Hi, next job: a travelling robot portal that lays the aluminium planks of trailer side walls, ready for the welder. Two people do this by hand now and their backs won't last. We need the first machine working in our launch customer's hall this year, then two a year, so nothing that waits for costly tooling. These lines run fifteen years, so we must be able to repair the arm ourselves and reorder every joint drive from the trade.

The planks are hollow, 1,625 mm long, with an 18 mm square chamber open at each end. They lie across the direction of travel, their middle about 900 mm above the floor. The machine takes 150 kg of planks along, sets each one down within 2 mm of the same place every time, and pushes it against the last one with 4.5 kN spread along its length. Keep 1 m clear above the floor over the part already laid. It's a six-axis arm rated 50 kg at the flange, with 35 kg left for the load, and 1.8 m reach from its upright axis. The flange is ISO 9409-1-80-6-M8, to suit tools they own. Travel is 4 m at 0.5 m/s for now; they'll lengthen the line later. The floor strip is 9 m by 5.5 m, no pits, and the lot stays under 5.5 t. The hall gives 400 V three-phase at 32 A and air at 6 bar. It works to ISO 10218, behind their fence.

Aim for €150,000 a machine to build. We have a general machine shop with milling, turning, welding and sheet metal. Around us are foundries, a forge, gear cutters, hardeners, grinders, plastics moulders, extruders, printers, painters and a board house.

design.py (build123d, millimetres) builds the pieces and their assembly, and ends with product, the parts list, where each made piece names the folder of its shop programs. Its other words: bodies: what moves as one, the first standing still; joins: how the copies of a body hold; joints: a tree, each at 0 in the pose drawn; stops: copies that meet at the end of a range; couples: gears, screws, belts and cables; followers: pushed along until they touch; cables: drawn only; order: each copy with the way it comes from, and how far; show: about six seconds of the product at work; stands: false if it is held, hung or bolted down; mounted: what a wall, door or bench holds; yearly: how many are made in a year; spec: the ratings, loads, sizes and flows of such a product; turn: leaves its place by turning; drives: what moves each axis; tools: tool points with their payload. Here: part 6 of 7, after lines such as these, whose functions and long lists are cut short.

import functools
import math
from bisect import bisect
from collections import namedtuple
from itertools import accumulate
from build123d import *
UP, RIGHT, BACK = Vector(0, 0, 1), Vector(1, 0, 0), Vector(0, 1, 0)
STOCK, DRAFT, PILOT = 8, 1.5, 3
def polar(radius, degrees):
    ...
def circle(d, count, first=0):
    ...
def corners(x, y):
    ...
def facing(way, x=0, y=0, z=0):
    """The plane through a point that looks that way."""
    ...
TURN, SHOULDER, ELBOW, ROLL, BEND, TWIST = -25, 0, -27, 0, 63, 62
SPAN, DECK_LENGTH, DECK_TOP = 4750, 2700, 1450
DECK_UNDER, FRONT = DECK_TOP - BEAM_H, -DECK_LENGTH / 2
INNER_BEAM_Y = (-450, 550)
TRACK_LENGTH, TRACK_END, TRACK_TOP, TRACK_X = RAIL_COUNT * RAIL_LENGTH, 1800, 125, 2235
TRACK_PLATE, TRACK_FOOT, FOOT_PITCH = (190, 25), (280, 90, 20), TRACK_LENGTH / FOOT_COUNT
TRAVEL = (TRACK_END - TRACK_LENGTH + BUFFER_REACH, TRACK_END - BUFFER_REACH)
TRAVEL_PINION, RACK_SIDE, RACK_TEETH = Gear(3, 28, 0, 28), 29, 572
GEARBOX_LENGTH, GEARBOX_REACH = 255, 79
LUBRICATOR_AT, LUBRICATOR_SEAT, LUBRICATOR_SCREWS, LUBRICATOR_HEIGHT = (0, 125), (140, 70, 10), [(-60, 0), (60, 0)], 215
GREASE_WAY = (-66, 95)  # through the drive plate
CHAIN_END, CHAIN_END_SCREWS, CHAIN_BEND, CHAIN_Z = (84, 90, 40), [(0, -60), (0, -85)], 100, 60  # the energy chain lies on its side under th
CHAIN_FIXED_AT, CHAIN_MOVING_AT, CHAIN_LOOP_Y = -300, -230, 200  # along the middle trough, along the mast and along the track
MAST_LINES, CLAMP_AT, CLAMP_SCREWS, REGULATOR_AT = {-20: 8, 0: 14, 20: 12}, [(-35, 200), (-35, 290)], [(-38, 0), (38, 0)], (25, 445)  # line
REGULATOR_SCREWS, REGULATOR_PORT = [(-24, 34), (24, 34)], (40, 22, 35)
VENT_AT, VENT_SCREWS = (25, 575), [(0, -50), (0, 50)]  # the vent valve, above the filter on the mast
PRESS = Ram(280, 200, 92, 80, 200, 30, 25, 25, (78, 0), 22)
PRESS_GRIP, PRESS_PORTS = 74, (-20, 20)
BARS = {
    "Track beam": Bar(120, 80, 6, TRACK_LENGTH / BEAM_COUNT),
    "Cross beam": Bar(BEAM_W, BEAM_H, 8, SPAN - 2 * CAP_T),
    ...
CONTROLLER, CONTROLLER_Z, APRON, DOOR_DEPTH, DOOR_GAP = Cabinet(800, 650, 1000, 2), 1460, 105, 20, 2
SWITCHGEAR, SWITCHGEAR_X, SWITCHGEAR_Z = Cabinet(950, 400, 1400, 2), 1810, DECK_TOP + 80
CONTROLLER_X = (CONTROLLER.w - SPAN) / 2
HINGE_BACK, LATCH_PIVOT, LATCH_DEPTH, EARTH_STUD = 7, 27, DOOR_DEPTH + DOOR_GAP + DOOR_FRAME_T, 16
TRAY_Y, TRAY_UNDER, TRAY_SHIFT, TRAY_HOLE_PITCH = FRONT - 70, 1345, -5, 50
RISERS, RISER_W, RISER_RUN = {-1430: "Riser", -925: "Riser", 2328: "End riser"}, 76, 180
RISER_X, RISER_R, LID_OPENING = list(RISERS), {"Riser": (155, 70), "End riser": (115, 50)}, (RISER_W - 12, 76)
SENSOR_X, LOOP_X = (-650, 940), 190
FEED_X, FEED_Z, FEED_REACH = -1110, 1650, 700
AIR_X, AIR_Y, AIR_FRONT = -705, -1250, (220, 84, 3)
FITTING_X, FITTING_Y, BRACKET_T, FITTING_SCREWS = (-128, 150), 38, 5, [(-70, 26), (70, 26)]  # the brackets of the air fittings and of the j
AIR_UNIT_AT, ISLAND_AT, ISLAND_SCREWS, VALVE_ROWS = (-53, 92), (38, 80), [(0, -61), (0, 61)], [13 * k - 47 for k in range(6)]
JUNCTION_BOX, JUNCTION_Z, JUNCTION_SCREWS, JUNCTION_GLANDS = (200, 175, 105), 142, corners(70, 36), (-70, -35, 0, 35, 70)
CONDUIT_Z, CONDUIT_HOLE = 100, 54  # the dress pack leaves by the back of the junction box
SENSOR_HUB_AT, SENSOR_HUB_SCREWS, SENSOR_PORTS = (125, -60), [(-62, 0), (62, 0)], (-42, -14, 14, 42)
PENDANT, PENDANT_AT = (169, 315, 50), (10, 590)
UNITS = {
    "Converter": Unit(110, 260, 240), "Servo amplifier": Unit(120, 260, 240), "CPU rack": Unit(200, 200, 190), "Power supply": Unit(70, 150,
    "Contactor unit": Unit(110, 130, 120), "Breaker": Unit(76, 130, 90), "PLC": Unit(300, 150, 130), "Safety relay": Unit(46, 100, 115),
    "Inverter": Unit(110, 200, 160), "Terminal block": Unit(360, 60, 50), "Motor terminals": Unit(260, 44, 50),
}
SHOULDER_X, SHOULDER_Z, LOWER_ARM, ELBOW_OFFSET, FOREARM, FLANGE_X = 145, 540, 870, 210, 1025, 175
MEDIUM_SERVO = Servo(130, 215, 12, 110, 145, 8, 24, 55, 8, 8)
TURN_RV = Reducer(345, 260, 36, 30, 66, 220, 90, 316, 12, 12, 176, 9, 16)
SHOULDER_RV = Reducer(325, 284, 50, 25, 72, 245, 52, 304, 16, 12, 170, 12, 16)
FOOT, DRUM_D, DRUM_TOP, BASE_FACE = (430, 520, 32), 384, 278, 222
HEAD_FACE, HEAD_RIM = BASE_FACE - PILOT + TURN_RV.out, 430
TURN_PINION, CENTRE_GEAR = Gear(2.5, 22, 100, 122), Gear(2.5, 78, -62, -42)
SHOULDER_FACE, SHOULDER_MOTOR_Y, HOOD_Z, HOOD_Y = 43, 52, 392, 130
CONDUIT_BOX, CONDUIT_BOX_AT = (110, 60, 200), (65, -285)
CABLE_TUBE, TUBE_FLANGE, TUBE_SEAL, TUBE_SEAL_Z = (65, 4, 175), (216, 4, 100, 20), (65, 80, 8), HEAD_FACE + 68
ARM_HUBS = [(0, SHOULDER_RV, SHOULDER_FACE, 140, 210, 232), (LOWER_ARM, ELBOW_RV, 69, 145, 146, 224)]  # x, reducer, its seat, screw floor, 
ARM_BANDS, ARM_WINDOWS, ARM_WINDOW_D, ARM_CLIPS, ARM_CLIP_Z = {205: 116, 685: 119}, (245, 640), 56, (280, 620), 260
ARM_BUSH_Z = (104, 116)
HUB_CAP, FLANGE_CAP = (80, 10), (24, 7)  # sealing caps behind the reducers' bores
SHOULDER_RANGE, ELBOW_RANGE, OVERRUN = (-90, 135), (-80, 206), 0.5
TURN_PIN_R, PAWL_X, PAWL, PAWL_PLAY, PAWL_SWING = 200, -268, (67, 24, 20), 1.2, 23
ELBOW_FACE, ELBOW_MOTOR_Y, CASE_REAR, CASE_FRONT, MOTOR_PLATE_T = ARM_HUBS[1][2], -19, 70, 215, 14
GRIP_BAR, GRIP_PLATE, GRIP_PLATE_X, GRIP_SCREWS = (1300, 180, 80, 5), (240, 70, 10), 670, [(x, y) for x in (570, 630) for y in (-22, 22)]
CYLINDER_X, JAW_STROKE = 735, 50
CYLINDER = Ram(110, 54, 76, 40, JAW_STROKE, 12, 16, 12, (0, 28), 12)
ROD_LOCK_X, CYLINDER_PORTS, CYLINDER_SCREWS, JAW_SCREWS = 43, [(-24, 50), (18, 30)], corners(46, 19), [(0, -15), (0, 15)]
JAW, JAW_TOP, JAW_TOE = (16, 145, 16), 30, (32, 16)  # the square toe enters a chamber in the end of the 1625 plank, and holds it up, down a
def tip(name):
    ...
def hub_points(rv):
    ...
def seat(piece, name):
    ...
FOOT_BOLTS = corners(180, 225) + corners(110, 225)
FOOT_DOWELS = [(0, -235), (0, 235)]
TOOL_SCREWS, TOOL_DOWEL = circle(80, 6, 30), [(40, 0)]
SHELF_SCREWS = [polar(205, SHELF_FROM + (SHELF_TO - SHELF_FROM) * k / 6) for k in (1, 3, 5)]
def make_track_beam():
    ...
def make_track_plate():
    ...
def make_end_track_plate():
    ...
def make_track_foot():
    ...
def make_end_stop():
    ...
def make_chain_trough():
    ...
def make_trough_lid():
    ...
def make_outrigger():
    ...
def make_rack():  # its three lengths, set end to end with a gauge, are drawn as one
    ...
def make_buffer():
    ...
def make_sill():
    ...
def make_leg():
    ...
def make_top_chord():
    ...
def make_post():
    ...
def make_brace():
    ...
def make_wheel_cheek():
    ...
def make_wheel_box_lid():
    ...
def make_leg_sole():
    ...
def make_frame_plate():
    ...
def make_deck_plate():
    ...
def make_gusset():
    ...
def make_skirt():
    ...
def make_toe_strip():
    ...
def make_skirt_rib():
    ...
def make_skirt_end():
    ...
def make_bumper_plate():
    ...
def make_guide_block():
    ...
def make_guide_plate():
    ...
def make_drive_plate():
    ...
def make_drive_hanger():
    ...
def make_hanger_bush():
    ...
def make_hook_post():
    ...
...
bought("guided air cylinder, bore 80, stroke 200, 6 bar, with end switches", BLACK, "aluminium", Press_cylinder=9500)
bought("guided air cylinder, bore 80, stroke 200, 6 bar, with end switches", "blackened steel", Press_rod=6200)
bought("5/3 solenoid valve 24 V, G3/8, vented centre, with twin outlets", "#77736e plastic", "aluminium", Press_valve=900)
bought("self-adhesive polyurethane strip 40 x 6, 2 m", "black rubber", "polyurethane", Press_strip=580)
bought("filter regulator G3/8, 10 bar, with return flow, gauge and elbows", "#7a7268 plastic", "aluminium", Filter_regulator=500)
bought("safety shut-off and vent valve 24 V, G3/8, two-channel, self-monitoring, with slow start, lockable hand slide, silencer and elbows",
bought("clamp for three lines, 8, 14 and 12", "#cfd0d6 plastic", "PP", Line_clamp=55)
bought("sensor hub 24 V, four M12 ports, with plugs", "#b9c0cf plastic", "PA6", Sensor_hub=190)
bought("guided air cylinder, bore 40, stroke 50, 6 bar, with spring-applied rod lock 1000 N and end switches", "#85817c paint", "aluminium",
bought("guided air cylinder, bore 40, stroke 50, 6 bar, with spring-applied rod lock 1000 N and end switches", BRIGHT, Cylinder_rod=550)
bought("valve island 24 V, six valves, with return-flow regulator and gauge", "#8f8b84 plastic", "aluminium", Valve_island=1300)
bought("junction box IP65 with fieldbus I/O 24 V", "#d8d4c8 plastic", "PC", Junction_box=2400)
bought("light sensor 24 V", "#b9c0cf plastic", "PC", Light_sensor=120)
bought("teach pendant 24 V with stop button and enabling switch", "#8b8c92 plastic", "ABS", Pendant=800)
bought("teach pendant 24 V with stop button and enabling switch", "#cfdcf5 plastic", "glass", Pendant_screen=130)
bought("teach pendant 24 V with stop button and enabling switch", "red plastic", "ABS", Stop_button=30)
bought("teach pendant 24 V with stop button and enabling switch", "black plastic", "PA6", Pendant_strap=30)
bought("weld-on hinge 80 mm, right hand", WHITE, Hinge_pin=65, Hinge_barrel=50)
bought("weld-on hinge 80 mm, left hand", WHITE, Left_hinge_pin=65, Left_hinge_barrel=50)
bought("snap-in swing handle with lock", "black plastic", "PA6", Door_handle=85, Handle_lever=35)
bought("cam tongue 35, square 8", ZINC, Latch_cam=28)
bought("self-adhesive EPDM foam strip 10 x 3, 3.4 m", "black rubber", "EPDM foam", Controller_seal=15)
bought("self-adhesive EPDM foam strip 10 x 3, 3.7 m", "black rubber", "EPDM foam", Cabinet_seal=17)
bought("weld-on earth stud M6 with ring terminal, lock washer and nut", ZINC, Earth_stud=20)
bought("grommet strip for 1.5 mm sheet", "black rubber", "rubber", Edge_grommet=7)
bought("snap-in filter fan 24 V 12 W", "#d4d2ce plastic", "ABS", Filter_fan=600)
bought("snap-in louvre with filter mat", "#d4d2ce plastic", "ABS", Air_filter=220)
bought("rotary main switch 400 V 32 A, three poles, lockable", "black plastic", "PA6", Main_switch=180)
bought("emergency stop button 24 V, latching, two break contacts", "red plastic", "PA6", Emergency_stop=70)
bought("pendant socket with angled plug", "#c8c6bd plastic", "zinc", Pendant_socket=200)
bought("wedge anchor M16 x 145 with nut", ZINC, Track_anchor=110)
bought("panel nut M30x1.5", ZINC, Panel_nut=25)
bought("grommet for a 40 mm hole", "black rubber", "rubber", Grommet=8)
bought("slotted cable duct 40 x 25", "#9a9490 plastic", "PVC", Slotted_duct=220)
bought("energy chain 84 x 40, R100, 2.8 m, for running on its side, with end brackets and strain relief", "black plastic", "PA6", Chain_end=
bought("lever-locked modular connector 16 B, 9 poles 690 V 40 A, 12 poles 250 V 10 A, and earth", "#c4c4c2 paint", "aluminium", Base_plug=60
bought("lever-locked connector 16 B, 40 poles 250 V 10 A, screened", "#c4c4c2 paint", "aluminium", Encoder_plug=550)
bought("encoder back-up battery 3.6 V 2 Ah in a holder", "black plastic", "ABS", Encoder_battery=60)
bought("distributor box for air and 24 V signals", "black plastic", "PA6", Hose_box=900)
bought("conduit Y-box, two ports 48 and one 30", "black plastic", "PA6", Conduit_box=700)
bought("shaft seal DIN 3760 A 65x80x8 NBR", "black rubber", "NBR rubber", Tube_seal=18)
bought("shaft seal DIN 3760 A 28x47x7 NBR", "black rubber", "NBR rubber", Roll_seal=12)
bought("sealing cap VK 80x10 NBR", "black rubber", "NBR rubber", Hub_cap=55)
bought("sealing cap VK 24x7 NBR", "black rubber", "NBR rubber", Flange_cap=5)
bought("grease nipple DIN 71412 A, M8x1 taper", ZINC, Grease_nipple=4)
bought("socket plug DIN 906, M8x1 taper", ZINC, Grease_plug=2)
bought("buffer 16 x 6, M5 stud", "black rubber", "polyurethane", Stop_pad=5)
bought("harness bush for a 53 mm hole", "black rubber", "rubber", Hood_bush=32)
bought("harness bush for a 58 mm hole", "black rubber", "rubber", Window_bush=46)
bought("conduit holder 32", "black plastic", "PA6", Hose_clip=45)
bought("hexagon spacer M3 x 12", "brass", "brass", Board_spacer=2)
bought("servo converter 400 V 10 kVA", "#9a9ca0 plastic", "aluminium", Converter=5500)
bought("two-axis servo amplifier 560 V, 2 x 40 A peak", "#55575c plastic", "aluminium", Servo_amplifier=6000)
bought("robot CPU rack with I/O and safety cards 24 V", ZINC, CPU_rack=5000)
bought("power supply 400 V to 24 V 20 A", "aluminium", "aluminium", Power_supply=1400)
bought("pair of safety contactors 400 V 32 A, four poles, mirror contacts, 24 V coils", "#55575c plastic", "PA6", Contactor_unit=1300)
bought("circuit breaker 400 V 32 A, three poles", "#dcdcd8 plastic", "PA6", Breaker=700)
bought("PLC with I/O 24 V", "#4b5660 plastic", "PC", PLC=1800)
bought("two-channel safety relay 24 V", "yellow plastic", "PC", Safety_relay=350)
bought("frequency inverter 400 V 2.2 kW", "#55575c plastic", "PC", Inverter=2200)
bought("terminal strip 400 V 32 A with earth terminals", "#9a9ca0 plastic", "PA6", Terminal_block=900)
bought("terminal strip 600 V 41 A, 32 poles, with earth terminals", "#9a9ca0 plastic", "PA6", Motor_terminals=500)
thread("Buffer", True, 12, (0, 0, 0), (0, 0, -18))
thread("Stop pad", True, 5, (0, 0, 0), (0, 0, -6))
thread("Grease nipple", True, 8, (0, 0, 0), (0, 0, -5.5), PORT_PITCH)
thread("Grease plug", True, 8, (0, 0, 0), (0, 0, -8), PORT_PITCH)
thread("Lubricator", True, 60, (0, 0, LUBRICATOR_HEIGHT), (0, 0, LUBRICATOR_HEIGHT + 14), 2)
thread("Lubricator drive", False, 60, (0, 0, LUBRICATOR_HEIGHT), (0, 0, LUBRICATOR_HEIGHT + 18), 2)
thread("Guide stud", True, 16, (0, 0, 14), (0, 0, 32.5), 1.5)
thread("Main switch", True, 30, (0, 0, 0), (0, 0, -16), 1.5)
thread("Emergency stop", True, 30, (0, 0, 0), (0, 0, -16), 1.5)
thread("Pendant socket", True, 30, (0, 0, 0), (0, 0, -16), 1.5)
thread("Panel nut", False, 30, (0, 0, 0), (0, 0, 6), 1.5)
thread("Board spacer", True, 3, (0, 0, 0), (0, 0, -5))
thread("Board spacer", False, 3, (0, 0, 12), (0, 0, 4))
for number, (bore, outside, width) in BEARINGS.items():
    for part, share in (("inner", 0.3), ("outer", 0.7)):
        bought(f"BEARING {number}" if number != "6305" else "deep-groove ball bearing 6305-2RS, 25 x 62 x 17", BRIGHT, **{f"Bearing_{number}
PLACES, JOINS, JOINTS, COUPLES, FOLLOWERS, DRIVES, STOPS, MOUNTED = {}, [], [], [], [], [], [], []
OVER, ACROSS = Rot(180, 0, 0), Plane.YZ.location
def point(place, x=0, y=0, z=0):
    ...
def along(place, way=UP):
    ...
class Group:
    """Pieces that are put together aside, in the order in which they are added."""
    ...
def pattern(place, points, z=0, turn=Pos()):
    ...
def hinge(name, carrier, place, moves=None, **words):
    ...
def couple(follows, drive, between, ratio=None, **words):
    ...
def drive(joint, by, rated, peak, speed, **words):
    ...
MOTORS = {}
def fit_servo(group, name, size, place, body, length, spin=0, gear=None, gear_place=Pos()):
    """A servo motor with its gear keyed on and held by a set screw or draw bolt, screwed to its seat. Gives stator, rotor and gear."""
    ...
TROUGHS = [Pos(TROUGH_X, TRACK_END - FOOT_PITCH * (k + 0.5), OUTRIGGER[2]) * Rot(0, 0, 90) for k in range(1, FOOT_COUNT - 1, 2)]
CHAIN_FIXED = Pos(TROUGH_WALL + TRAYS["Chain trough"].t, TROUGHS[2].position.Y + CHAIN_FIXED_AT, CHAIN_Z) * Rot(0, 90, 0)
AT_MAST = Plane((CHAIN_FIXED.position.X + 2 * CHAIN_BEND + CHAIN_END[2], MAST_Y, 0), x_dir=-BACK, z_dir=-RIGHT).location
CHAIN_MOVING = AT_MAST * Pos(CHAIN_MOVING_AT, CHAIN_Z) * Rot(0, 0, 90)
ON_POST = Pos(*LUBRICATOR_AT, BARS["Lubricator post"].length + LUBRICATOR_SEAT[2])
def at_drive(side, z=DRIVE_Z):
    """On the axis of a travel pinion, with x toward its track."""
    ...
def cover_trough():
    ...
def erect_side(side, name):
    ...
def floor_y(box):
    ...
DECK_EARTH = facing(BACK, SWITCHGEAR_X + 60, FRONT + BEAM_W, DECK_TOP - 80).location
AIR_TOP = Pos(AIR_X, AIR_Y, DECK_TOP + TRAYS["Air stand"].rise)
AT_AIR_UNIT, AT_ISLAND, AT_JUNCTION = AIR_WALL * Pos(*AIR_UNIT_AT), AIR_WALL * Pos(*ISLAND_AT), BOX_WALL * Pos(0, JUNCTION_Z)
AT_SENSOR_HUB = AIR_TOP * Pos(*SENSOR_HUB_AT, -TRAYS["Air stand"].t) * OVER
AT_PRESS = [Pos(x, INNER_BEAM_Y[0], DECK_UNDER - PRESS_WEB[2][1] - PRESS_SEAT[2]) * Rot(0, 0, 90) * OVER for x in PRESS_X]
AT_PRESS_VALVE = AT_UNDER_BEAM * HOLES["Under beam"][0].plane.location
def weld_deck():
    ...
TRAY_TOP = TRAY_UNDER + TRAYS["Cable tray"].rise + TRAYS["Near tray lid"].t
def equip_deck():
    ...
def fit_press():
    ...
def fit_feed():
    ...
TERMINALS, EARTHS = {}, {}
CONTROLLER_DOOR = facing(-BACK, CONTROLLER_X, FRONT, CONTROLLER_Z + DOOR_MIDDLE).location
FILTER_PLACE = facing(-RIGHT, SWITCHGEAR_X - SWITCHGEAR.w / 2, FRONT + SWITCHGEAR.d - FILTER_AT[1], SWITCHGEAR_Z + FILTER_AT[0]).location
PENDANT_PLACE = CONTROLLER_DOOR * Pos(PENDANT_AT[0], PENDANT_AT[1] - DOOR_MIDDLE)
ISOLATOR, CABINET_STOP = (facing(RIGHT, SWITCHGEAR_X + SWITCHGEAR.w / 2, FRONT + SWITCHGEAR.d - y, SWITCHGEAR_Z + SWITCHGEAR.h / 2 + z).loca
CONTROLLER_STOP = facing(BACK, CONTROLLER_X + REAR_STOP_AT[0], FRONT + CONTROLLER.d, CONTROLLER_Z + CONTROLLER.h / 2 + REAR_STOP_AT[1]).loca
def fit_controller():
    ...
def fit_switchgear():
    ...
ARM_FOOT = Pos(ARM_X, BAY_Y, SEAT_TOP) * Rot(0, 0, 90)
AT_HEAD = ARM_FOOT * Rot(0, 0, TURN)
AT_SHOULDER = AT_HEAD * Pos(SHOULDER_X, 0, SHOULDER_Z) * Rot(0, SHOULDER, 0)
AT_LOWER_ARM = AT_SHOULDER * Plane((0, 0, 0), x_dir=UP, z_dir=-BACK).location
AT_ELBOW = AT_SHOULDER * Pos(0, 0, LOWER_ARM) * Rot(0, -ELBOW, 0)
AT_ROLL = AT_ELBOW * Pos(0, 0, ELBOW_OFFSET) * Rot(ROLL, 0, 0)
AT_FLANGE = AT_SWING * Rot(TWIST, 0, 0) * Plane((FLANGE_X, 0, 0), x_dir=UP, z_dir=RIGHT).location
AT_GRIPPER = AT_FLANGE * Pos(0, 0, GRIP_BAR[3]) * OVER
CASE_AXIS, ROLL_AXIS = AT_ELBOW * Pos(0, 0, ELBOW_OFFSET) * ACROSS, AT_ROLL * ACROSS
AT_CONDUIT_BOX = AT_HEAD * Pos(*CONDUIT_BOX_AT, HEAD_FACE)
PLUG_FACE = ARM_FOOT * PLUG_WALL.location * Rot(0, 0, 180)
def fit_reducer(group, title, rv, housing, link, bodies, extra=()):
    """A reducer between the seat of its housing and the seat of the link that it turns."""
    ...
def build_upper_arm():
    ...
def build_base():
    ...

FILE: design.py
def build_arm():
    arm, panel = Group("arm", "head"), Group("plug plate", "portal")
    head = arm.add("Turning head", AT_HEAD)
    arm.ports("Turning head")
    arm.dowels(20, 60, [AT_HEAD * Pos(TURN_PIN_R, 0, HEAD_FACE + 27) * OVER], head)
    arm.add("Tube seal", AT_HEAD * Pos(0, 0, TUBE_SEAL_Z), -UP, press=[head])
    arm.add("Hood bush", AT_HEAD * facing(-BACK, 0, HOOD_Y + 3, HOOD_Z).location, along(AT_HEAD, BACK), press=[head])
    under, top = AT_HEAD * seat("Turning head", "turn reducer").location, ARM_FOOT * seat("Arm base", "reducer").location
    turn_case, _, centre_gear = fit_reducer(arm, "Turn", TURN_RV, under, top, ("head", "portal"), [("Centre gear", "centre gear")])
    arm.add("Hose shelf", AT_HEAD * Pos(0, 0, HEAD_FACE - 4), -UP)
    arm.screws(6, 16, pattern(AT_HEAD, SHELF_SCREWS, HEAD_FACE - 4, OVER))
    arm.take(build_base(), -UP, 150)
    guard, under_flange = Group("cable tube", "portal"), top * Pos(0, 0, -28 - TUBE_FLANGE[1])
    flange = guard.add("Tube flange", under_flange * Pos(0, 0, TUBE_FLANGE[1]))
    guard.add("Cable tube", under_flange * Pos(0, 0, TUBE_FLANGE[1]), press=[flange])
    arm.take(guard, -UP, 400)
    arm.screws(16, 50, pattern(under_flange, hub_points(TURN_RV), 0, OVER), "portal")
    *motor, pinion = fit_servo(arm, "turn", "Large", AT_HEAD * seat("Turning head", "turn motor").location * Rot(0, 0, 90) * OVER, "head", 35, 0, "Turn pinion")
    hinge("turn", "portal", top, "head", range=[-180 - TURN, 180 - TURN])
    hinge("centre gear", "head", under)
    couple("centre gear", "turn", [centre_gear, turn_case], -34.86, unit=True)
    couple("turn rotor", "centre gear", [pinion, centre_gear], -CENTRE_GEAR.teeth / TURN_PINION.teeth)
    drive("turn", motor, 1960, 4900, 180)

    hubs = [AT_LOWER_ARM * seat("Lower arm", f"hub {k}").location for k in range(2)]
    _, shoulder_carrier = fit_reducer(arm, "Shoulder", SHOULDER_RV, AT_HEAD * seat("Turning head", "shoulder reducer").location, hubs[0], ("head", "lower arm"))
    *motor, sun = fit_servo(arm, "shoulder", "Large", AT_HEAD * seat("Turning head", "shoulder motor").location * Rot(0, 180, 0), "head", 35, gear="Shoulder input gear")
    hinge("shoulder", "head", AT_SHOULDER * facing(BACK).location, "lower arm", range=[end - SHOULDER for end in SHOULDER_RANGE])  # the bare arm's range; the controller keeps it off the deck
    couple("shoulder rotor", "shoulder", [sun, shoulder_carrier], -129, unit=True)
    drive("shoulder", motor, 3100, 7800, 178)
    outward = along(AT_LOWER_ARM)
    capped = Group("lower arm", "lower arm")
    link = capped.add("Lower arm", AT_LOWER_ARM)
    for hub in hubs:
        capped.add("Hub cap", hub * Pos(0, 0, -PILOT - HUB_CAP[1] - 1), press=[link])
    arm.take(capped, outward, 150)
    for x, z in zip(ARM_WINDOWS, ARM_BUSH_Z):
        arm.add("Window bush", AT_LOWER_ARM * Pos(x, 0, z), along(AT_LOWER_ARM, -UP), 40, "lower arm", press=[link])
    for k, ((x, rv, _, floor, opening, rim), length) in enumerate(zip(ARM_HUBS, (50, 40))):
        if k:
            arm.take(build_upper_arm(), along(AT_LOWER_ARM, -UP))
        hub = AT_LOWER_ARM * Pos(x, 0)
        arm.screws(rv.hub_screw, length, pattern(hub, hub_points(rv), floor), "lower arm")
        arm.add(("Shoulder cover", "Elbow cover")[k], hub * Pos(0, 0, rim), body="lower arm")
        arm.screws(5, 12, pattern(hub, circle(opening + 20, 4, 45), rim + 3), "lower arm")
    hinge("elbow", "lower arm", AT_ELBOW * facing(-BACK).location, "elbow housing", range=[end - ELBOW for end in ELBOW_RANGE])
    for x in ARM_CLIPS:
        place = AT_LOWER_ARM * Pos(x, 0, ARM_CLIP_Z)
        arm.add("Hose clip", place, body="lower arm")
        arm.screws(5, 12, pattern(place, [(0, -30), (0, 30)], 6), "lower arm")
    arm.add("Conduit box", AT_CONDUIT_BOX)
    arm.screws(6, 16, pattern(AT_CONDUIT_BOX, BOUGHT_HOLES["Conduit box"][0].points, -4, OVER))

    panel.add("Plug plate", PLUG_FACE)
    for piece, place in zip(("Base plug", "Base plug", "Encoder plug"), pattern(PLUG_FACE, PLUGS)):
        panel.add(piece, place * Pos(0, 0, 3))
        panel.screws(4, 12, pattern(place, PLUG_SCREWS, 0, OVER))
    panel.add("Encoder battery", PLUG_FACE * Pos(0, 40) * OVER)
    panel.screws(4, 12, pattern(PLUG_FACE, [(-34, 40), (34, 40)], 3))
    arm.take(panel, along(PLUG_FACE), 60)
    arm.screws(6, 12, pattern(PLUG_FACE, corners(90, 90), 3), "portal")
    CELL.dowels(16, 40, pattern(ARM_FOOT, FOOT_DOWELS, -18), "Arm seat-1")
    CELL.take(arm, UP)
    CELL.screws(20, 65, pattern(ARM_FOOT, FOOT_BOLTS, FOOT[2] - 2))


def fit_gripper():
    gripper, wall = Group("gripper", "flange"), GRIP_BAR[3]
    gripper.add("Gripper bar", AT_GRIPPER)
    # The left jaw runs onto its stop at 6 bar and is the datum; the right one, at 4 bar, pushes the plank against it. Without air both rods are locked.
    for name, turn, force in (("right jaw", 0, 420), ("left jaw", 180, 630)):
        end = AT_GRIPPER * Rot(0, 0, turn)
        gripper.add("Gripper plate", end * Pos(GRIP_PLATE_X, 0, wall))
        gripper.screws(8, 16, pattern(end, GRIP_SCREWS, 0, OVER))
        place = end * Pos(CYLINDER_X, 0, wall + GRIP_PLATE[2])
        cylinder = gripper.unit({"Cylinder body": "flange", "Cylinder rod": name}, place)
        gripper.screws(6, 20, pattern(place, CYLINDER_SCREWS, -GRIP_PLATE[2], OVER))
        yoke = place * yoke_face(CYLINDER, JAW_STROKE).location
        gripper.add("Jaw", yoke * Rot(0, -90, 0) * Pos(0, 0, -JAW[2] / 2), along(yoke), body=name)
        gripper.screws(6, 25, pattern(yoke, JAW_SCREWS, JAW[0]), name)
        JOINTS.append({"name": name, "type": "slide", "on": "flange", "moves": name, "at": point(yoke), "axis": along(yoke), "range": [-JAW_STROKE, 0]})
        STOPS.extend({"joint": name, "at": at, "between": cylinder[::-1]} for at in (-JAW_STROKE, 0))
        drive(name, cylinder, force, force, 200)
    CELL.take(gripper, -UP, 120)
    CELL.screws(8, 20, pattern(AT_FLANGE, TOOL_SCREWS, wall), "flange")


CELL = Group("cell", "portal")
PIECES.update({"Retainer screw": {"bought": "ISO7380 M4x10"}, "Guide nut": {"bought": "ISO4035 M16x1.5"}, "Lid screw": {"bought": "TAPPING 4.8x13"}})
JOINTS.append({"name": "travel", "type": "slide", "on": "tracks", "moves": "portal", "at": [-TRACK_X, 0, TRACK_TOP], "axis": [0, 1, 0], "range": list(TRAVEL)})
erect_side(-1, "near")
drive("travel", erect_side(1, "far"), 4100, 10000, 600)
cover_trough()
weld_deck()
equip_deck()
fit_press()
fit_feed()
build_arm()
fit_gripper()
fit_controller()
fit_switchgear()


# Cables and hoses

CABLES = []
RUBBER, HOSE, EARTH = "black rubber", "#a7a296 plastic", "#9bc22c plastic"
WAYS = {"+x": RIGHT, "-x": -RIGHT, "+y": BACK, "-y": -BACK, "+z": UP, "-z": -UP}


def via(body, place, *stations):
    """Stations (x, y, z, way) in the frame of a place; a way is a vector or the name of an axis."""
    return [[body, point(place, x, y, z), along(place, WAYS[way] if way in WAYS else Vector(way).normalized())] for x, y, z, way in stations]


def deck(*stations):
    return via("portal", Pos(), *stations)


def backward(route):
    return [[body, spot, [-v for v in way]] for body, spot, way in route[::-1]]


def cable(d, finish, *routes):
    CABLES.append({"d": d, "finish": finish, "through": [station for route in routes for station in route]})


def terminal(box, unit, k=0, x=0):
    """Out of a unit's terminals, and down in front of all units."""
    place, out = TERMINALS[box, unit, k], 300 - UNITS[unit].d - 10
    return via("portal", place, (x, 0, 0, "+z"), *[(x, 0, out - 46, "+z")] * (out > 60), (x, -46, out, "-y"))


def controller_exit(k, offset=0):
    x, z, wall = CONTROLLER_X + GLANDS[k][0] + offset, CONTROLLER_Z + CONTROLLER.h / 2 + GLANDS[k][1], FRONT + CONTROLLER.d
    return deck((x, wall - 230, z, "+y"), (x, wall + 10, z, "+y"))


def cabinet_exit(k, offset=0):
    x, y = SWITCHGEAR_X + CABINET_GLANDS[k][0] + offset, floor_y(SWITCHGEAR) + CABINET_GLANDS[k][1]
    return deck((x, FRONT + 73, SWITCHGEAR_Z + 180, "-z"), (x, y, SWITCHGEAR_Z + 20, "-z"), (x, y, SWITCHGEAR_Z - 6, "-z"))


def into_tray(x, lane, way, depth=44, bend=48):
    """Through an opening of the lid into a lane of the tray, and along it."""
    return deck((x, TRAY_Y + lane, TRAY_TOP - depth + bend, "-z"), (x + bend * way, TRAY_Y + lane, TRAY_TOP - depth, (way, 0, 0)))


def down_riser(k, lane, way, offset=0, *sizes):
    """From the deck through a riser into the tray."""
    outer = RISER_R[RISERS[RISER_X[k]]][0]
    x, y, radius = RISER_X[k] + offset, TRAY_Y - 45 + outer, outer - 45 - lane
    return deck((x, y + RISER_RUN, TRAY_TOP + radius, "-y"), (x, y, TRAY_TOP + radius, "-y")) + into_tray(x, lane, way, *sizes)


def motor_plug(name, encoder):
    """Into a servo's power or encoder plug."""
    body, place, servo = MOTORS[name]
    x, z = (0.36 * servo.frame + 18, stations(servo)[1] - 14) if encoder else (servo.frame / 2 + 22, 0.75 * stations(servo)[0])
    return via(body, place, (x + 8, 0, z, "-x"), (x, 0, z, "-x"))


def link(box, start, end, d=5, finish=RUBBER):
    """A lead between two units of a cabinet, each given as (unit, copy, place along its terminals)."""
    ends = [(TERMINALS[box, unit, k] * Pos(x, 0), 265 - (UNITS[unit].d + 10 if unit in UNITS else 14)) for unit, k, x in (start, end)]
    tops = [Vector(point(place, z=out)) for place, out in ends]
    way = (tops[1] - tops[0]).normalized()
    legs = [via("portal", place, (0, 0, 0, "+z"), (0, 0, out, "+z")) for place, out in ends]
    cable(d, finish, legs[0], deck(*((*(top + way * side - BACK * 30), tuple(way)) for top, side in zip(tops, (30, -30)))), backward(legs[1]))


def chain_run(x):
    """From the fixed end of the energy chain round its loop to the moving end."""
    start, mouth, z = CHAIN_FIXED.position.X + CHAIN_END[2] / 2, CHAIN_END[1] / 2, CHAIN_Z - x
    return (via("tracks", CHAIN_FIXED, (x, mouth, CHAIN_END[2] / 2, "+y"))
            + deck((start, CHAIN_LOOP_Y, z, "+y"), (start + CHAIN_BEND, CHAIN_LOOP_Y + CHAIN_BEND, z, "+x"), (start + 2 * CHAIN_BEND, CHAIN_LOOP_Y, z, "-y"))
            + via("portal", CHAIN_MOVING, (-x, mouth, CHAIN_END[2] / 2, "-y")))


def trailing(x):
    """A line from the hall: along the trough, through the energy chain and up the mast through both clamps."""
    middle, lane, inlet = CHAIN_END[2] / 2, CLAMP_AT[0][0] + x, TROUGHS[-1].position.Y - FOOT_PITCH - CHAIN_FIXED.position.Y
    return (via("tracks", CHAIN_FIXED, (36, inlet, 45 - x, "+y"), (36, -400, 45 - x, "+y"), (x, -100, middle, "+y")) + chain_run(x) + via("portal", CHAIN_MOVING, (-x, -100, middle, "-y"))
            + via("portal", AT_MAST, (lane, 150, 12, "+y"), (lane, CLAMP_AT[1][1] + 20, 12, "+y")))


def up_the_post(lane):
    """Behind the far travel drive, and up beside the front post."""
    return deck((2205 + lane, -290, 680, (0, -1, 2)), (2205 + lane, -430, 900, (0, -1, 1)))


def lay_air():
    """From the hall to the filter and the vent valve on the mast, and on to the press's valve and the regulator on the deck."""
    side, reach, out = REGULATOR_PORT
    mast_unit, vent, blue = AT_MAST * Pos(*REGULATOR_AT), AT_MAST * Pos(*VENT_AT), "#5a6fc0 plastic"
    cable(12, HOSE, trailing(20), via("portal", mast_unit, (-side, -reach, out, "+y")))
    tee = deck((1900, -640, 905, "-x"))
    cable(12, HOSE, via("portal", mast_unit, (side, reach, out, "+y")), via("portal", vent, (side, -reach, out, "+y")))
    cable(12, HOSE, via("portal", vent, (-side, reach, out, "+y")), deck((1930, -300, 800, (0, -1, 1))), tee)
    cable(5, RUBBER, terminal("cabinet", "Contactor unit", 0, 30), cabinet_exit(5, -9), deck((1870, -700, 1000, (0, 1, -1))), via("portal", vent, (24, -4, 75, "-x")))
    cable(12, HOSE, tee, deck((1400, -640, 985, (-4, 0, 1))), via("portal", AT_PRESS_VALVE, (50, 110, 35, "-x"), (0, 45, 35, "-y")))
    cable(12, HOSE, tee, deck((1500, -760, 1135, "-x"), (-700, -800, 1135, "-x"), (AIR_X - 280, -1100, 1450, "+z"), (AIR_X - 270, -1150, 1590, (0.6, -0.8, 1))),
          via("portal", AT_AIR_UNIT, (-side - 16, -72, -20, (0, 1, 2)), (-side, -reach, out, "+y")))
    cable(10, blue, via("portal", AT_AIR_UNIT, (side, reach, out, "+y"), (side + 4, 52, 70, "+z"), (side + 8, 16, 100, "-y"), (side + 12, -52, 90, "-y")), via("portal", AT_ISLAND, (-24, -74, 45, "-z"), (-24, -68, 19, "+y")))
    for k, (y, (u, v)) in enumerate(zip(VALVE_ROWS, circle(28, len(VALVE_ROWS)))):
        cable(6, blue, via("portal", AT_ISLAND, (42, y, 72, "+x"), (72 + 6 * k, y + 2 * k - 6, 50, (0, -0.4, -1))), via("portal", AIR_TOP, (u - 5, 50, v + 30, "+y")))
    for place, way in zip(AT_PRESS, (-1, 1)):
        for k, y in enumerate(PRESS_PORTS):
            port = via("portal", place, (-PRESS.length / 2 - 65 - 12 * k, -way * 75, PRESS.h - 16, (0, way, 0)), (-PRESS.length / 2 - 20, way * y, PRESS.h - 16, "+x"))
            cable(10, "#cfcab4 plastic", via("portal", AT_PRESS_VALVE, (22 * way, y / 2, 125, "+z"), (80 * way, 40 + y, 160, (way, 0.5, 0))), port)
        cable(5, RUBBER, terminal("cabinet", "PLC", 0, 55 + 5 * way), cabinet_exit(0, 10 * way), deck((1100, -860 + 10 * way, 1115, "-x")), via("portal", place, (-260, -60 * way, -150, (0, -1, 0.1)), (-PRESS.length / 2, -100 * way, 24, "+x")))
    cable(5, RUBBER, terminal("cabinet", "PLC", 0, 42), cabinet_exit(5, 9), deck((1400, -860, 1125, "-x")), via("portal", AT_PRESS_VALVE, (220, 200, -70, "-x"), (33, -41, 82, "-x")))

def wire_earths():
    """From the supply's earth terminal to the deck, both cabinets, each door and the arm's motor cable."""
    for door, (on_shell, on_door) in EARTHS.items():
        bight = (on_shell.position + on_door.position) / 2
        cable(5, EARTH, via("portal", on_shell, (0, 0, EARTH_STUD, "+z")), deck((bight.X, FRONT + 60, bight.Z - 130, tuple(along(on_shell)))), via(door, on_door, (0, 0, EARTH_STUD, "-z")))
    cable(5, EARTH, terminal("cabinet", "Terminal block", 0, 150)[:2], via("portal", EARTHS["cabinet right door"][0], (0, 0, EARTH_STUD, "-z")))
    cable(5, EARTH, terminal("cabinet", "Terminal block", 0, -111), cabinet_exit(3, -11), via("portal", DECK_EARTH, (0, 0, EARTH_STUD, "-z")))
    cable(5, EARTH, terminal("controller", "Motor terminals", 0, 115)[:2], via("portal", EARTHS["controller door"][0], (0, 0, EARTH_STUD, "-z")))
    cable(5, EARTH, backward(controller_exit(0, 9)), deck((CONTROLLER_X, FRONT + 200, CONTROLLER_Z + 40, "+x")), via("portal", EARTHS["controller door"][0], (0, 0, EARTH_STUD, "-z")))


def wire_portal():
    for way in (-1, 1):  # the links of the energy chain are drawn as its two side bands
        cable(CHAIN_END[2], "black plastic", chain_run(way * (CHAIN_END[0] - CHAIN_END[2]) / 2))
    isolator = [via("portal", ISOLATOR, (x, 0, -16, "-z"), (x, 0, -40, "-z")) for x in (-8, 8)]
    over_mast = [trailing(x) + via("portal", AT_MAST, (CLAMP_AT[0][0] + x, 490, 12, "+y"), (CLAMP_AT[0][0] + x, 545, -60, "-z")) + up_the_post(-x) + deck((2100 - x, -800, 1100, (-1, -2, 1))) for x in (0, -20)]
    cable(14, RUBBER, over_mast[0], backward(isolator[0] + cabinet_exit(3)[1:]))
    cable(14, RUBBER, isolator[1], backward(terminal("cabinet", "Terminal block", 0, -100)[:2]))
    cable(8, RUBBER, over_mast[1], backward(terminal("cabinet", "Safety relay", 0, -14) + cabinet_exit(5)))
    cable(5, RUBBER, via("portal", CABINET_STOP, (0, 0, -16, "-z"), (0, 0, -30, "-z")), backward(terminal("cabinet", "Safety relay", 0, 14)))
    cable(5, RUBBER, via("portal", CONTROLLER_STOP, (0, 0, -16, "-z"), (0, 0, -280, "-z")), backward(terminal("controller", "CPU rack", 0, -88)))
    for side in (-1, 1):  # grease pipes, from the lubricators to the pinions' teeth
        cable(6, "copper", via("portal", at_drive(side) * ON_POST, (-46, -14, 32, "-x"), (-84, -24, -5, "-z")),
              via("portal", at_drive(side), (*GREASE_WAY, 60, "-z"), (*GREASE_WAY, -25, "-z"), (*polar(tip("Travel pinion") / 2 + 2, 125), TRAVEL_PINION.end / 2 - GEARBOX_REACH, (*polar(-1, 125), 0))))
    for k, (d, lane, unit) in enumerate(((10, -8, "Servo amplifier"), (7, 2, "Servo amplifier"), (5, 9, "PLC"))):
        near, far = (motor_plug(f"{name} travel", k) if k < 2 else via("portal", at_drive(side) * ON_POST, (-47, 0, LUBRICATOR_HEIGHT + 30, "+x")) for side, name in ((-1, "near"), (1, "far")))
        cable(d, RUBBER, terminal("cabinet", unit, 0, 25 + lane), cabinet_exit(2, lane), deck((2000 + lane, -800, 1090 + lane, (1, 2, -1)), (2150 + lane, -520, 860, "-z"), (1985 + lane, -400, 700 + lane, "+y")), far)
        cable(d, RUBBER, terminal("cabinet", unit, 0, -25 + lane), cabinet_exit(1, lane),
              deck((1300, -900 + lane, 1130, "-x"), (300, -700 + lane, 1140, "-x"), (-700, -600 + lane, 1135, "-x"), (-1700, -330 + lane, 1135, "-x"), (-1960 + lane, -200 + lane, 860, "-z")), near)
    cable(10, RUBBER, terminal("cabinet", "Inverter"), cabinet_exit(0), deck((1460, -1000, 1425, "-x"), (1000, -700, 1425, (-1, 1, 0)), (600, -500, 1475, "-x"), (-700, -500, 1460, "-x"),
          (FEED_X + 190, -800, 1700, "+z"), (FEED_X + 55, INNER_BEAM_Y[0] - 400, FEED_Z + 115, "-x")))
    foot_end = FRONT + BARS["Stand foot"].length
    switch = [via("controller door", CONTROLLER_DOOR * Pos(*SWITCH_AT), (x, 0, -16, "-z"), (x, -60, -80, "-y")) for x in (-7, 7)]
    cable(12, RUBBER, switch[1], backward(terminal("controller", "Breaker", 0, -20)[:2]))
    for row, (lane, end) in enumerate(((-29, switch[0]), (-16, terminal("controller", "CPU rack", 0, -20)))):
        z = DECK_TOP + 9 + 16 * row
        cable(12, RUBBER, terminal("cabinet", "Terminal block", 0, 72 + 16 * row), cabinet_exit(4, 13 * row - 6.5), deck((2110, -1000, z, "+y"), (2110, foot_end, z, "+y"), (2220, foot_end + 100, z, "+x"), (RISER_X[2], foot_end, z, "-y")),
              down_riser(2, lane, -1), backward(end + controller_exit(row) + deck((-1560, -590, z, "+x"), (RISER_X[0], -760, z + 30, "-y")) + down_riser(0, lane, 1)))
    feeders = ((20, 24, -16, (48, 62), ("Motor terminals", 0, 30), 2), (20, 2, -16, (48, 62), ("Motor terminals", 0, 65), 6), (14, -22, 16, (29, 44), ("CPU rack", 0, 60), 3))
    for (d, lane, offset, sizes, unit, gland), (x, y) in zip(feeders, PLUGS):
        cable(d, RUBBER, terminal("controller", *unit), controller_exit(gland), deck((-1600, -600, 1525 + lane, "+x"), (RISER_X[0] + offset, -780, 1545 - lane, "-y")), down_riser(0, lane, 1, offset, *sizes),
              backward(into_tray(LOOP_X, lane, -1, *sizes)), deck((LOOP_X - 90, TRAY_Y + lane + 30, 1565 - lane, "-x")), via("portal", PLUG_FACE, (x, y, 108, "-z")))
    w, h, d = JUNCTION_BOX
    glands = [via("portal", AT_JUNCTION, (x, -h / 2 - 24, d / 2, "-y")) for x in JUNCTION_GLANDS]
    cable(12, "#cfcab4 plastic", terminal("controller", "CPU rack", 0, 20), deck((CONTROLLER_X + 20, -1030, 1600, "-z")), controller_exit(4), deck((-1600, -560, 1560, "+x"), (-1250, -760, 1480, (1, -1, 0)), (-1020, -980, 1480, "+x")),
          via("portal", AT_JUNCTION, (40, -250, -150, "+x"), (160, -160, -50, (0.3, 1, 0.7)), (172, 15, d / 2, "+y"), (w / 2 + 24, 55, d / 2, "-x")))
    for x, lane, spot in zip(SENSOR_X, (-14, 14), SENSOR_PORTS):
        cable(5, RUBBER, via("portal", AT_SENSOR_HUB, (spot, 0, 66, "+z"), (spot - 20, -60, 105, "-y"), (-200, -290 - lane, 90, "-x")), down_riser(1, 36, 1, lane)[:2],
              deck((RISER_X[1] + lane, FRONT - 9, DECK_TOP + 10, "-z"), (RISER_X[1] + lane, FRONT - 9, 1280, "-z"), (RISER_X[1] + 90, FRONT - 9, 1200 - lane, "+x"), (x - 50, FRONT - 30, 1200 - lane, "+x"), (x, FRONT - 40, DECK_UNDER + 105, "+z")))
    cable(6, RUBBER, glands[0], via("portal", AT_JUNCTION, (-100, 4 - JUNCTION_Z, d / 2, "-x")), via("portal", AT_ISLAND, (50, -76, 19, "-x"), (24, -68, 19, "+y")))
    cable(6, "#d9641e plastic", glands[3], via("portal", AT_JUNCTION, (45, 5 - JUNCTION_Z, 100, "+z"), (70, -10 - JUNCTION_Z, 130, "-y")), via("portal", AT_SENSOR_HUB, (70, 0, 13, "-x")))
    for box, pairs in (("controller", ((("Breaker", 0, 5), ("Contactor unit", 0, -30)), (("Contactor unit", 0, 0), ("Converter", 0, -30)), (("Breaker", 0, 20), ("Power supply", 0, -20)),
                                      (("Converter", 0, 30), ("Servo amplifier", 0, -40)), (("Servo amplifier", 0, 40), ("Servo amplifier", 1, -40)), (("Servo amplifier", 1, 40), ("Servo amplifier", 2, -40)),
                                      (("Power supply", 0, 0), ("CPU rack", 0, -80)), (("Contactor unit", 0, 30), ("CPU rack", 0, -60)), (("Power supply", 0, 20), ("Contactor unit", 0, 15)),
                                      *((("Servo amplifier", k, 20), ("CPU rack", 0, 35 + 6 * k)) for k in range(3)))),
                       ("cabinet", ((("Terminal block", 0, -160), ("Breaker", 0, -20)), (("Breaker", 0, 0), ("Contactor unit", 0, -20)), (("Breaker", 0, 20), ("Power supply", 0, -20)),
                                   (("Contactor unit", 0, 20), ("Converter", 0, -30)), (("Converter", 0, 30), ("Servo amplifier", 0, -45)), (("Contactor unit", 0, 0), ("Inverter", 0, -30)),
                                   (("Power supply", 0, 20), ("PLC", 0, -120)), (("PLC", 0, 120), ("Safety relay", 0, -8)), (("Safety relay", 0, 8), ("Contactor unit", 0, 40)),
                                   (("Power supply", 0, 10), ("Servo amplifier", 0, 0)), (("PLC", 0, -80), ("Servo amplifier", 0, 45)), (("PLC", 0, 80), ("Inverter", 0, 30)),
                                   (("Power supply", 0, -10), ("Contactor unit", 0, -40)), (("Contactor unit", 0, -30), ("Servo amplifier", 0, 8)),
                                   (("Terminal block", 0, 110), ("PLC", 0, 100)), (("Terminal block", 0, 125), ("Safety relay", 0, 0))))):
        for start, end in pairs:
            link(box, start, end)
    for k in range(6):
        link("controller", ("Servo amplifier", k // 2, 20 * (k % 2) - 20), ("Motor terminals", 0, 22 * k - 110), 9)
    for k, end in enumerate((("Contactor unit", 0, 42), ("CPU rack", 0, 85), ("Motor terminals", 0, 100))):
        link("controller", ("Brake board", k, 0), end, 4)
    for k, x in enumerate((-10, 10)):
        link("controller", ("Filter fan", k, 0), ("Power supply", 0, x), 4)
    cable(4, RUBBER, terminal("cabinet", "Power supply"), via("portal", FILTER_PLACE, (-40, 50, -55, "+z")))


def wire_pendant():
    cable(9, "#3a3a3f rubber", via("controller door", PENDANT_PLACE, (-40, -PENDANT[1] / 2, 25, (-1, -1, 0)), (-105, -290, 20, "-y"), (-95, -390, 20, "-y"), (-195, -495, 20, "-x"), (-268, -410, 20, "+y"), (-205, -250, 12, (1, 1, 0)),
          (-118, -90, 8, "+y"), (-96, 130, 8, "+y"), (0, 200, 7, "+x"), (98, 130, 8, "-y"), (100, -200, 8, "-y"), (152, -308, 10, "+x"), (194, -240, 20, "+y"), (140, -150, 34, "+y"), (190, -100, 34, "+x"), (240, -220, 20, "-y"),
          (330, -480, 20, "+x"), (400, -400, 24, "+y")), via("controller door", CONTROLLER_DOOR * Pos(*SOCKET_AT), (0, -90, 24, "+y")))
    cable(9, "#3a3a3f rubber", terminal("controller", "CPU rack", 0, -40)[:2], via("controller door", CONTROLLER_DOOR * Pos(*SOCKET_AT), (0, 0, -16, "+z")))
    cable(9, "#3a3a3f rubber", via("controller door", PENDANT_PLACE, (-25, -PENDANT[1] / 2, 25, (-1, -2, 0)), (-122, -330, 40, "-y")),
          deck((-2195, -1485, 1520, "-z"), (-2222, -1490, 1336, (-1, 0, -5)), (-2302, -1480, 1154, (-1, 0, -1.5)), (-2465, -1380, 1012, (-1, 2, 0)), (-2455, -1030, 1000, (0, 4, 1)), (-2440, -880, 1158, (0, 1, 2)),
               (-2410, -740, 1440, (0, 1, 2)), (-2350, -620, 1520, "+x")), backward(terminal("controller", "Contactor unit", 0, -42) + controller_exit(5)))


def wire_arm():
    """One power and brake cable and one encoder cable to each motor, side by side through base, head and lower arm."""
    for k, name in enumerate(("turn", "shoulder", "elbow", "roll", "bend", "twist")):
        for encoder, (d, radius) in enumerate(((8, 9), (6, 15))):
            u, v = polar(radius, 60 * k + 30 * encoder)
            route = via("portal", PLUG_FACE * Pos(*PLUGS[2 if encoder else k // 3]), (0.8 * u, v, -12, "-z")) + via("portal", ARM_FOOT, (-70, u, 120 + v, "+x"), (-v, u, 190, "+z"))
            route += via("head", AT_HEAD, (-v, u, HOOD_Z - 44, "+z"), (-v, 44, HOOD_Z - u, "+y"), (-v, HOOD_Y + 5, HOOD_Z - u, "+y"))
            if name == "turn":
                route += via("head", AT_HEAD, (-70 - v, 225 + u, 490, "+z"))
            elif name == "shoulder":
                route += via("head", AT_HEAD, (-40 - v, 225 + u, 470, "+z"))
            else:
                route += via("head", AT_HEAD, (-20 - v, 215 + u, 450, "+z"), (-10 - v, 150 + u, 620, "+z"), (80 - v, 90 + u, 745, (1, -0.7, 0.4)))
                route += via("lower arm", AT_LOWER_ARM, (ARM_WINDOWS[0] + u, v, 60, "+z"), (ARM_WINDOWS[0] + u, v, 132, "+z"), (ARM_WINDOWS[0] + 56, v, 190 - u, "+x"),
                             (ARM_WINDOWS[1] - 56, v, 190 - u, "+x"), (ARM_WINDOWS[1] - u, v, 132, "-z"), (ARM_WINDOWS[1] - u, v, 70, "-z"))
                route += via("elbow housing", AT_ELBOW, (-40 - v, 8 + u, -135 - u, (-1, 0.5, 0.8)), (-112 - v, 70 + u, 0, (0, 0.5, 1)))
                back = -30 - 80 * encoder
                route += via("elbow housing", AT_ELBOW, *{"elbow": [], "roll": [(back - 30, 135, 100, "+z")], "twist": [(back - 60, -30, 75, "-y")], "bend": [(back - 30, 165, 150, "+z")]}[name])
            cable(d, RUBBER, route, motor_plug(name, encoder))
    cable(3, RUBBER, via("portal", PLUG_FACE, (20, 40, -20, "-z"), (PLUGS[2][0], PLUGS[2][1] + 26, -12, "+z")))


def lay_hoses():
    """The gripper's dress pack: round the head, up the lower arm, over the elbow and along the forearm."""
    def round_head(angle, radius, z):
        return (*polar(radius, angle), z, (*polar(1, angle + 90), 0))

    def to_gripper(x, side):
        route = via("elbow housing", box, (x, 80, 22, "+y"), (1.3 * x + 5, 150 + x / 2, -45, "-z"), (1.3 * x + 10, 75, -125 - x / 2, "-y"), (x - 10, -105, -30, (-0.2, -0.3, 1)))
        route += via("forearm", AT_ROLL, (330, 105 + x / 2, -55 + x, "+x"), (FOREARM - 400, 68, x + 10, (1, 0, 0.25)), (FOREARM - 70, 62 + x, 104, (1, 0, 0.1)), (FOREARM + 115, 55 + x, 10, (0.3, 0, -1)))
        return route + via("flange", AT_GRIPPER, (70 * side, 128 + x / 2, 94, (side, 0, -0.2)), (200 * side, 58 + x / 2, 88, (side, -0.4, -0.2)), (330 * side, 45 + x / 2, 45 + x / 2, (side, 0, 0)),
                           ((CYLINDER_X - 190) * side, 40 * side + x / 2, 45 + x / 2, (side, 0, 0)))

    clip = ARM_CLIP_Z + 24
    box = CASE_AXIS * Pos(*HOSE_BOX_AT, CASE_REAR - MOTOR_PLATE_T)
    for port, down, up, z in (((-5, 50, 30), (-775, -1040), (-390, -800), 345), ((FITTING_X[1], FITTING_Y, CONDUIT_Z), (-620, -1020), (-340, -880), 400)):  # air from the valves; signals from the junction box
        across = Vector(up) - Vector(down)
        slack = deck((*down, 1460, "-z"), ((down[0] + up[0]) / 2, (down[1] + up[1]) / 2, 1230, tuple(across)), (*up, 1460, "+z"), (*up, 1600, "+z"))  # the bight that the turn axis draws on
        cable(48, HOSE, via("portal", AIR_TOP, (*port, "+y")), slack, via("head", AT_HEAD, round_head(165, 310, z + 40), round_head(200, 300, z + 15), round_head(240, 295, z)),
              via("head", AT_CONDUIT_BOX, (-CONDUIT_BOX[0] / 2, 0, z - HEAD_FACE, "+x")))
    cable(30, HOSE, via("head", AT_CONDUIT_BOX, (25, 0, CONDUIT_BOX[2], "+z")),
          via("lower arm", AT_LOWER_ARM, (ARM_CLIPS[0] - 30, 0, clip, "+x"), (ARM_CLIPS[1] + 30, 0, clip, "+x"), (LOWER_ARM + 10, 0, clip - 8, "+x")),
          via("elbow housing", AT_ELBOW, (-30, -185, 235, (0.4, 1, 0.8)), (70, -20, 335, (0.4, 1, 0.3))), via("elbow housing", box, (-80, 150, 88, "+x"), (-18, 85, 88, "-y")))
    cylinders = {side: AT_GRIPPER * Rot(0, 0, 90 - 90 * side) * Pos(CYLINDER_X, 0, GRIP_BAR[3] + GRIP_PLATE[2]) for side in (-1, 1)}
    for x, (side, (port, z)) in zip(HOSE_PORTS, [(side, port) for side in cylinders for port in CYLINDER_PORTS]):
        cable(14, "#cfcab4 plastic", to_gripper(x, side), via("flange", cylinders[side], (port - 18, CYLINDER.w / 2 + 11, z, "+x")))
    for side, place in cylinders.items():
        cable(5, RUBBER, via("elbow housing", box, (-39 * side, 62, 22, "+y")), to_gripper(-39 * side, side), via("flange", place, (-70, 0, CYLINDER.h + 5, "+x"), (-33, 0, CYLINDER.h + 3, "+x")))
        cable(6, "#cfcab4 plastic", via("elbow housing", box, (-36 * side, 65, 42, "+y")), to_gripper(-34 * side, side)[1:], via("flange", place, *((x, -CYLINDER.w / 2 - 10, CYLINDER.h / 2, "+x") for x in (-70, ROD_LOCK_X - 14))))


wire_portal()
lay_air()
wire_earths()
wire_pendant()
wire_arm()
lay_hoses()


def copies(piece, shape):
    return [place * shape for place in PLACES[piece]]


if __name__ == "__main__":
    assembly = Compound(children=[
        *copies("Track beam", make_track_beam()),  # Track beam
        *copies("Track foot", make_track_foot()),  # Track foot
        *copies("End track plate", make_end_track_plate()),  # End track plate
        *copies("Track plate", make_track_plate()),  # Track plate
        *copies("Screw M10x16", make_screw(10, 16)),  # Screw M10x16
        *copies("End stop", make_end_stop()),  # End stop
        *copies("Buffer", make_buffer()),  # Buffer
        *copies("Screw M16x80", make_screw(16, 80)),  # Screw M16x80
        *copies("Rack", make_rack()),  # Rack
        *copies("Screw M8x40", make_screw(8, 40)),  # Screw M8x40
        *copies("Dowel 8x40", make_dowel(8, 40)),  # Dowel 8x40
        *copies("Track anchor", make_anchor(16, TRACK_FOOT[2])),  # Track anchor
        *copies("Sill", make_sill()),  # Sill
        *copies("Brace", make_brace()),  # Brace
        *copies("Post", make_post()),  # Post
        *copies("Top chord", make_top_chord()),  # Top chord
        *copies("Leg", make_leg()),  # Leg
        *copies("Wheel cheek", make_wheel_cheek()),  # Wheel cheek
        *copies("Wheel box lid", make_wheel_box_lid()),  # Wheel box lid
        *copies("Leg sole", make_leg_sole()),  # Leg sole
        *copies("Frame plate", make_frame_plate()),  # Frame plate
        *copies("Gusset", make_gusset()),  # Gusset
        *copies("Drive hanger", make_drive_hanger()),  # Drive hanger
        *copies("Hook post", make_hook_post()),  # Hook post
        *copies("Guide block", make_guide_block()),  # Guide block
        *copies("Guide plate", make_guide_plate()),  # Guide plate
        *copies("Skirt", make_skirt()),  # Skirt
        *copies("Toe strip", make_toe_strip()),  # Toe strip
        *copies("Skirt rib", make_skirt_rib()),  # Skirt rib
        *copies("Skirt end", make_skirt_end()),  # Skirt end
        *copies("Travel wheel", make_travel_wheel()),  # Travel wheel
        *copies("Bearing 6207 inner", make_inner_ring("6207")),  # Bearing 6207 inner
        *copies("Bearing 6207 outer", make_outer_ring("6207")),  # Bearing 6207 outer
        *copies("Axle sleeve", make_axle_sleeve()),  # Axle sleeve
        *copies("Wheel axle", make_wheel_axle()),  # Wheel axle
        *copies("Bearing cap", make_bearing_cap()),  # Bearing cap
        *copies("Screw M6x20", make_screw(6, 20)),  # Screw M6x20
        *copies("Screw M8x20", make_screw(8, 20)),  # Screw M8x20
        *copies("Guide stud", make_guide_stud()),  # Guide stud
        *copies("Guide roller", make_guide_roller()),  # Guide roller
        *copies("Guide nut", make_guide_nut()),  # Guide nut
        *copies("Dowel 20x60", make_dowel(20, 60)),  # Dowel 20x60
        *copies("Drive plate", make_drive_plate()),  # Drive plate
        *copies("Lubricator post", make_lubricator_post()),  # Lubricator post
        *copies("Lubricator seat", make_lubricator_seat()),  # Lubricator seat
        *copies("Hanger bush", make_hanger_bush()),  # Hanger bush
        *copies("Screw M10x55", make_screw(10, 55)),  # Screw M10x55
        *copies("Hold-down hook", make_hold_down_hook()),  # Hold-down hook
        *copies("Screw M10x35", make_screw(10, 35)),  # Screw M10x35
        *copies("Gearbox case", make_gearbox_case()),  # Gearbox case
        *copies("Gearbox output", make_gearbox_output()),  # Gearbox output
        *copies("Travel pinion", make_travel_pinion()),  # Travel pinion
        *copies("Pinion washer", make_pinion_washer()),  # Pinion washer
        *copies("Screw M12x25", make_screw(12, 25)),  # Screw M12x25
        *copies("Medium servo stator", make_servo_stator(MEDIUM_SERVO)),  # Medium servo stator
        *copies("Medium servo rotor", make_servo_rotor(MEDIUM_SERVO)),  # Medium servo rotor
        *copies("Medium servo brake", make_servo_brake(MEDIUM_SERVO)),  # Medium servo brake
        *copies("Medium servo encoder", make_servo_encoder(MEDIUM_SERVO)),  # Medium servo encoder
        *copies("Gearbox sun gear", make_input_gear(33, MEDIUM_SERVO, 109)),  # Gearbox sun gear
        *copies("Screw M8x30", make_screw(8, 30)),  # Screw M8x30
        *copies("Screw M8x25", make_screw(8, 25)),  # Screw M8x25
        *copies("Lubricator", make_lubricator()),  # Lubricator
        *copies("Lubricator drive", make_lubricator_drive()),  # Lubricator drive
        *copies("Screw M6x16", make_screw(6, 16)),  # Screw M6x16
        *copies("Outrigger", make_outrigger()),  # Outrigger
        *copies("Chain trough", make_chain_trough()),  # Chain trough
        *copies("Screw M6x8", make_screw(6, 8)),  # Screw M6x8
        *copies("Chain end", make_chain_end()),  # Chain end
        *copies("Screw M6x10", make_screw(6, 10)),  # Screw M6x10
        *copies("Chain arm", make_chain_arm()),  # Chain arm
        *copies("Chain pad", make_chain_pad()),  # Chain pad
        *copies("Bumper plate", make_bumper_plate()),  # Bumper plate
        *copies("Chain mast", make_chain_mast()),  # Chain mast
        *copies("Line clamp", make_line_clamp()),  # Line clamp
        *copies("Screw M6x30", make_screw(6, 30)),  # Screw M6x30
        *copies("Filter regulator", make_filter_regulator()),  # Filter regulator
        *copies("Screw M6x12", make_screw(6, 12)),  # Screw M6x12
        *copies("Vent valve", make_vent_valve()),  # Vent valve
        *copies("Trough lid", make_trough_lid()),  # Trough lid
        *copies("Lid screw", make_lid_screw()),  # Lid screw
        *copies("Cross beam", make_cross_beam()),  # Cross beam
        *copies("Side beam", make_side_beam()),  # Side beam
        *copies("Bearer", make_bearer()),  # Bearer
        *copies("Inner beam", make_inner_beam()),  # Inner beam
        *copies("Arm seat", make_arm_seat()),  # Arm seat
        *copies("Beam cap", make_beam_cap()),  # Beam cap
        *copies("Deck plate", make_deck_plate()),  # Deck plate
        *copies("Controller pad", make_controller_pad()),  # Controller pad
        *copies("Stand foot", make_stand_foot()),  # Stand foot
        *copies("Stand web", make_stand_web()),  # Stand web
        *copies("Stand lug", make_stand_lug()),  # Stand lug
        *copies("Lifting lug", make_lifting_lug()),  # Lifting lug
        *copies("Stanchion", make_stanchion()),  # Stanchion
        *copies("Stanchion web", make_stanchion_web()),  # Stanchion web
        *copies("Stanchion cap", make_stanchion_cap()),  # Stanchion cap
        *copies("Stanchion head", make_stanchion_head()),  # Stanchion head
        *copies("Motor stool", make_motor_stool()),  # Motor stool
        *copies("Bearing stand", make_bearing_stand()),  # Bearing stand
        *copies("Guard lug", make_guard_lug()),  # Guard lug
        *copies("Conveyor bearer", make_conveyor_bearer()),  # Conveyor bearer
        *copies("Press web", make_press_web()),  # Press web
        *copies("Press rib", make_press_rib()),  # Press rib
        *copies("Under beam", make_under_beam()),  # Under beam
        *copies("Press block", make_press_block()),  # Press block
        *copies("Press seat", make_press_seat()),  # Press seat
        *copies("Deck stub", make_deck_stub()),  # Deck stub
        *copies("Air stand", make_air_stand()),  # Air stand
        *copies("Air stand front", make_air_stand_front()),  # Air stand front
        *copies("Tray bracket", make_tray_bracket()),  # Tray bracket
        *copies("Sensor pad", make_sensor_pad()),  # Sensor pad
        *copies("Earth stud", make_earth_stud()),  # Earth stud
        *copies("Screw M16x50", make_screw(16, 50)),  # Screw M16x50
        *copies("Slotted duct", make_slotted_duct()),  # Slotted duct
        *copies("Screw M5x10", make_screw(5, 10)),  # Screw M5x10
        *copies("Light sensor", make_light_sensor()),  # Light sensor
        *copies("Screw M5x12", make_screw(5, 12)),  # Screw M5x12
        *copies("Cable tray", make_cable_tray()),  # Cable tray
        *copies("Near tray lid", make_near_tray_lid()),  # Near tray lid
        *copies("Riser cheek", make_riser_cheek()),  # Riser cheek
        *copies("Riser hood", make_riser_hood()),  # Riser hood
        *copies("Edge grommet", make_edge_grommet()),  # Edge grommet
        *copies("Middle tray lid", make_middle_tray_lid()),  # Middle tray lid
        *copies("Far tray lid", make_far_tray_lid()),  # Far tray lid
        *copies("End riser cheek", make_end_riser_cheek()),  # End riser cheek
        *copies("End riser hood", make_end_riser_hood()),  # End riser hood
        *copies("Sensor hub", make_sensor_hub()),  # Sensor hub
        *copies("Screw M5x16", make_screw(5, 16)),  # Screw M5x16
        *copies("Valve bracket", make_valve_bracket()),  # Valve bracket
        *copies("Fitting bracket", make_fitting_bracket()),  # Fitting bracket
        *copies("Valve island", make_valve_island()),  # Valve island
        *copies("Junction box", make_junction_box()),  # Junction box
        *copies("Press cylinder", make_press_cylinder()),  # Press cylinder
        *copies("Press rod", make_press_rod()),  # Press rod
        *copies("Screw M10x90", make_screw(10, 90)),  # Screw M10x90
        *copies("Press valve", make_press_valve()),  # Press valve
        *copies("Press bar", make_press_bar()),  # Press bar
        *copies("Press bar cap", make_press_bar_cap()),  # Press bar cap
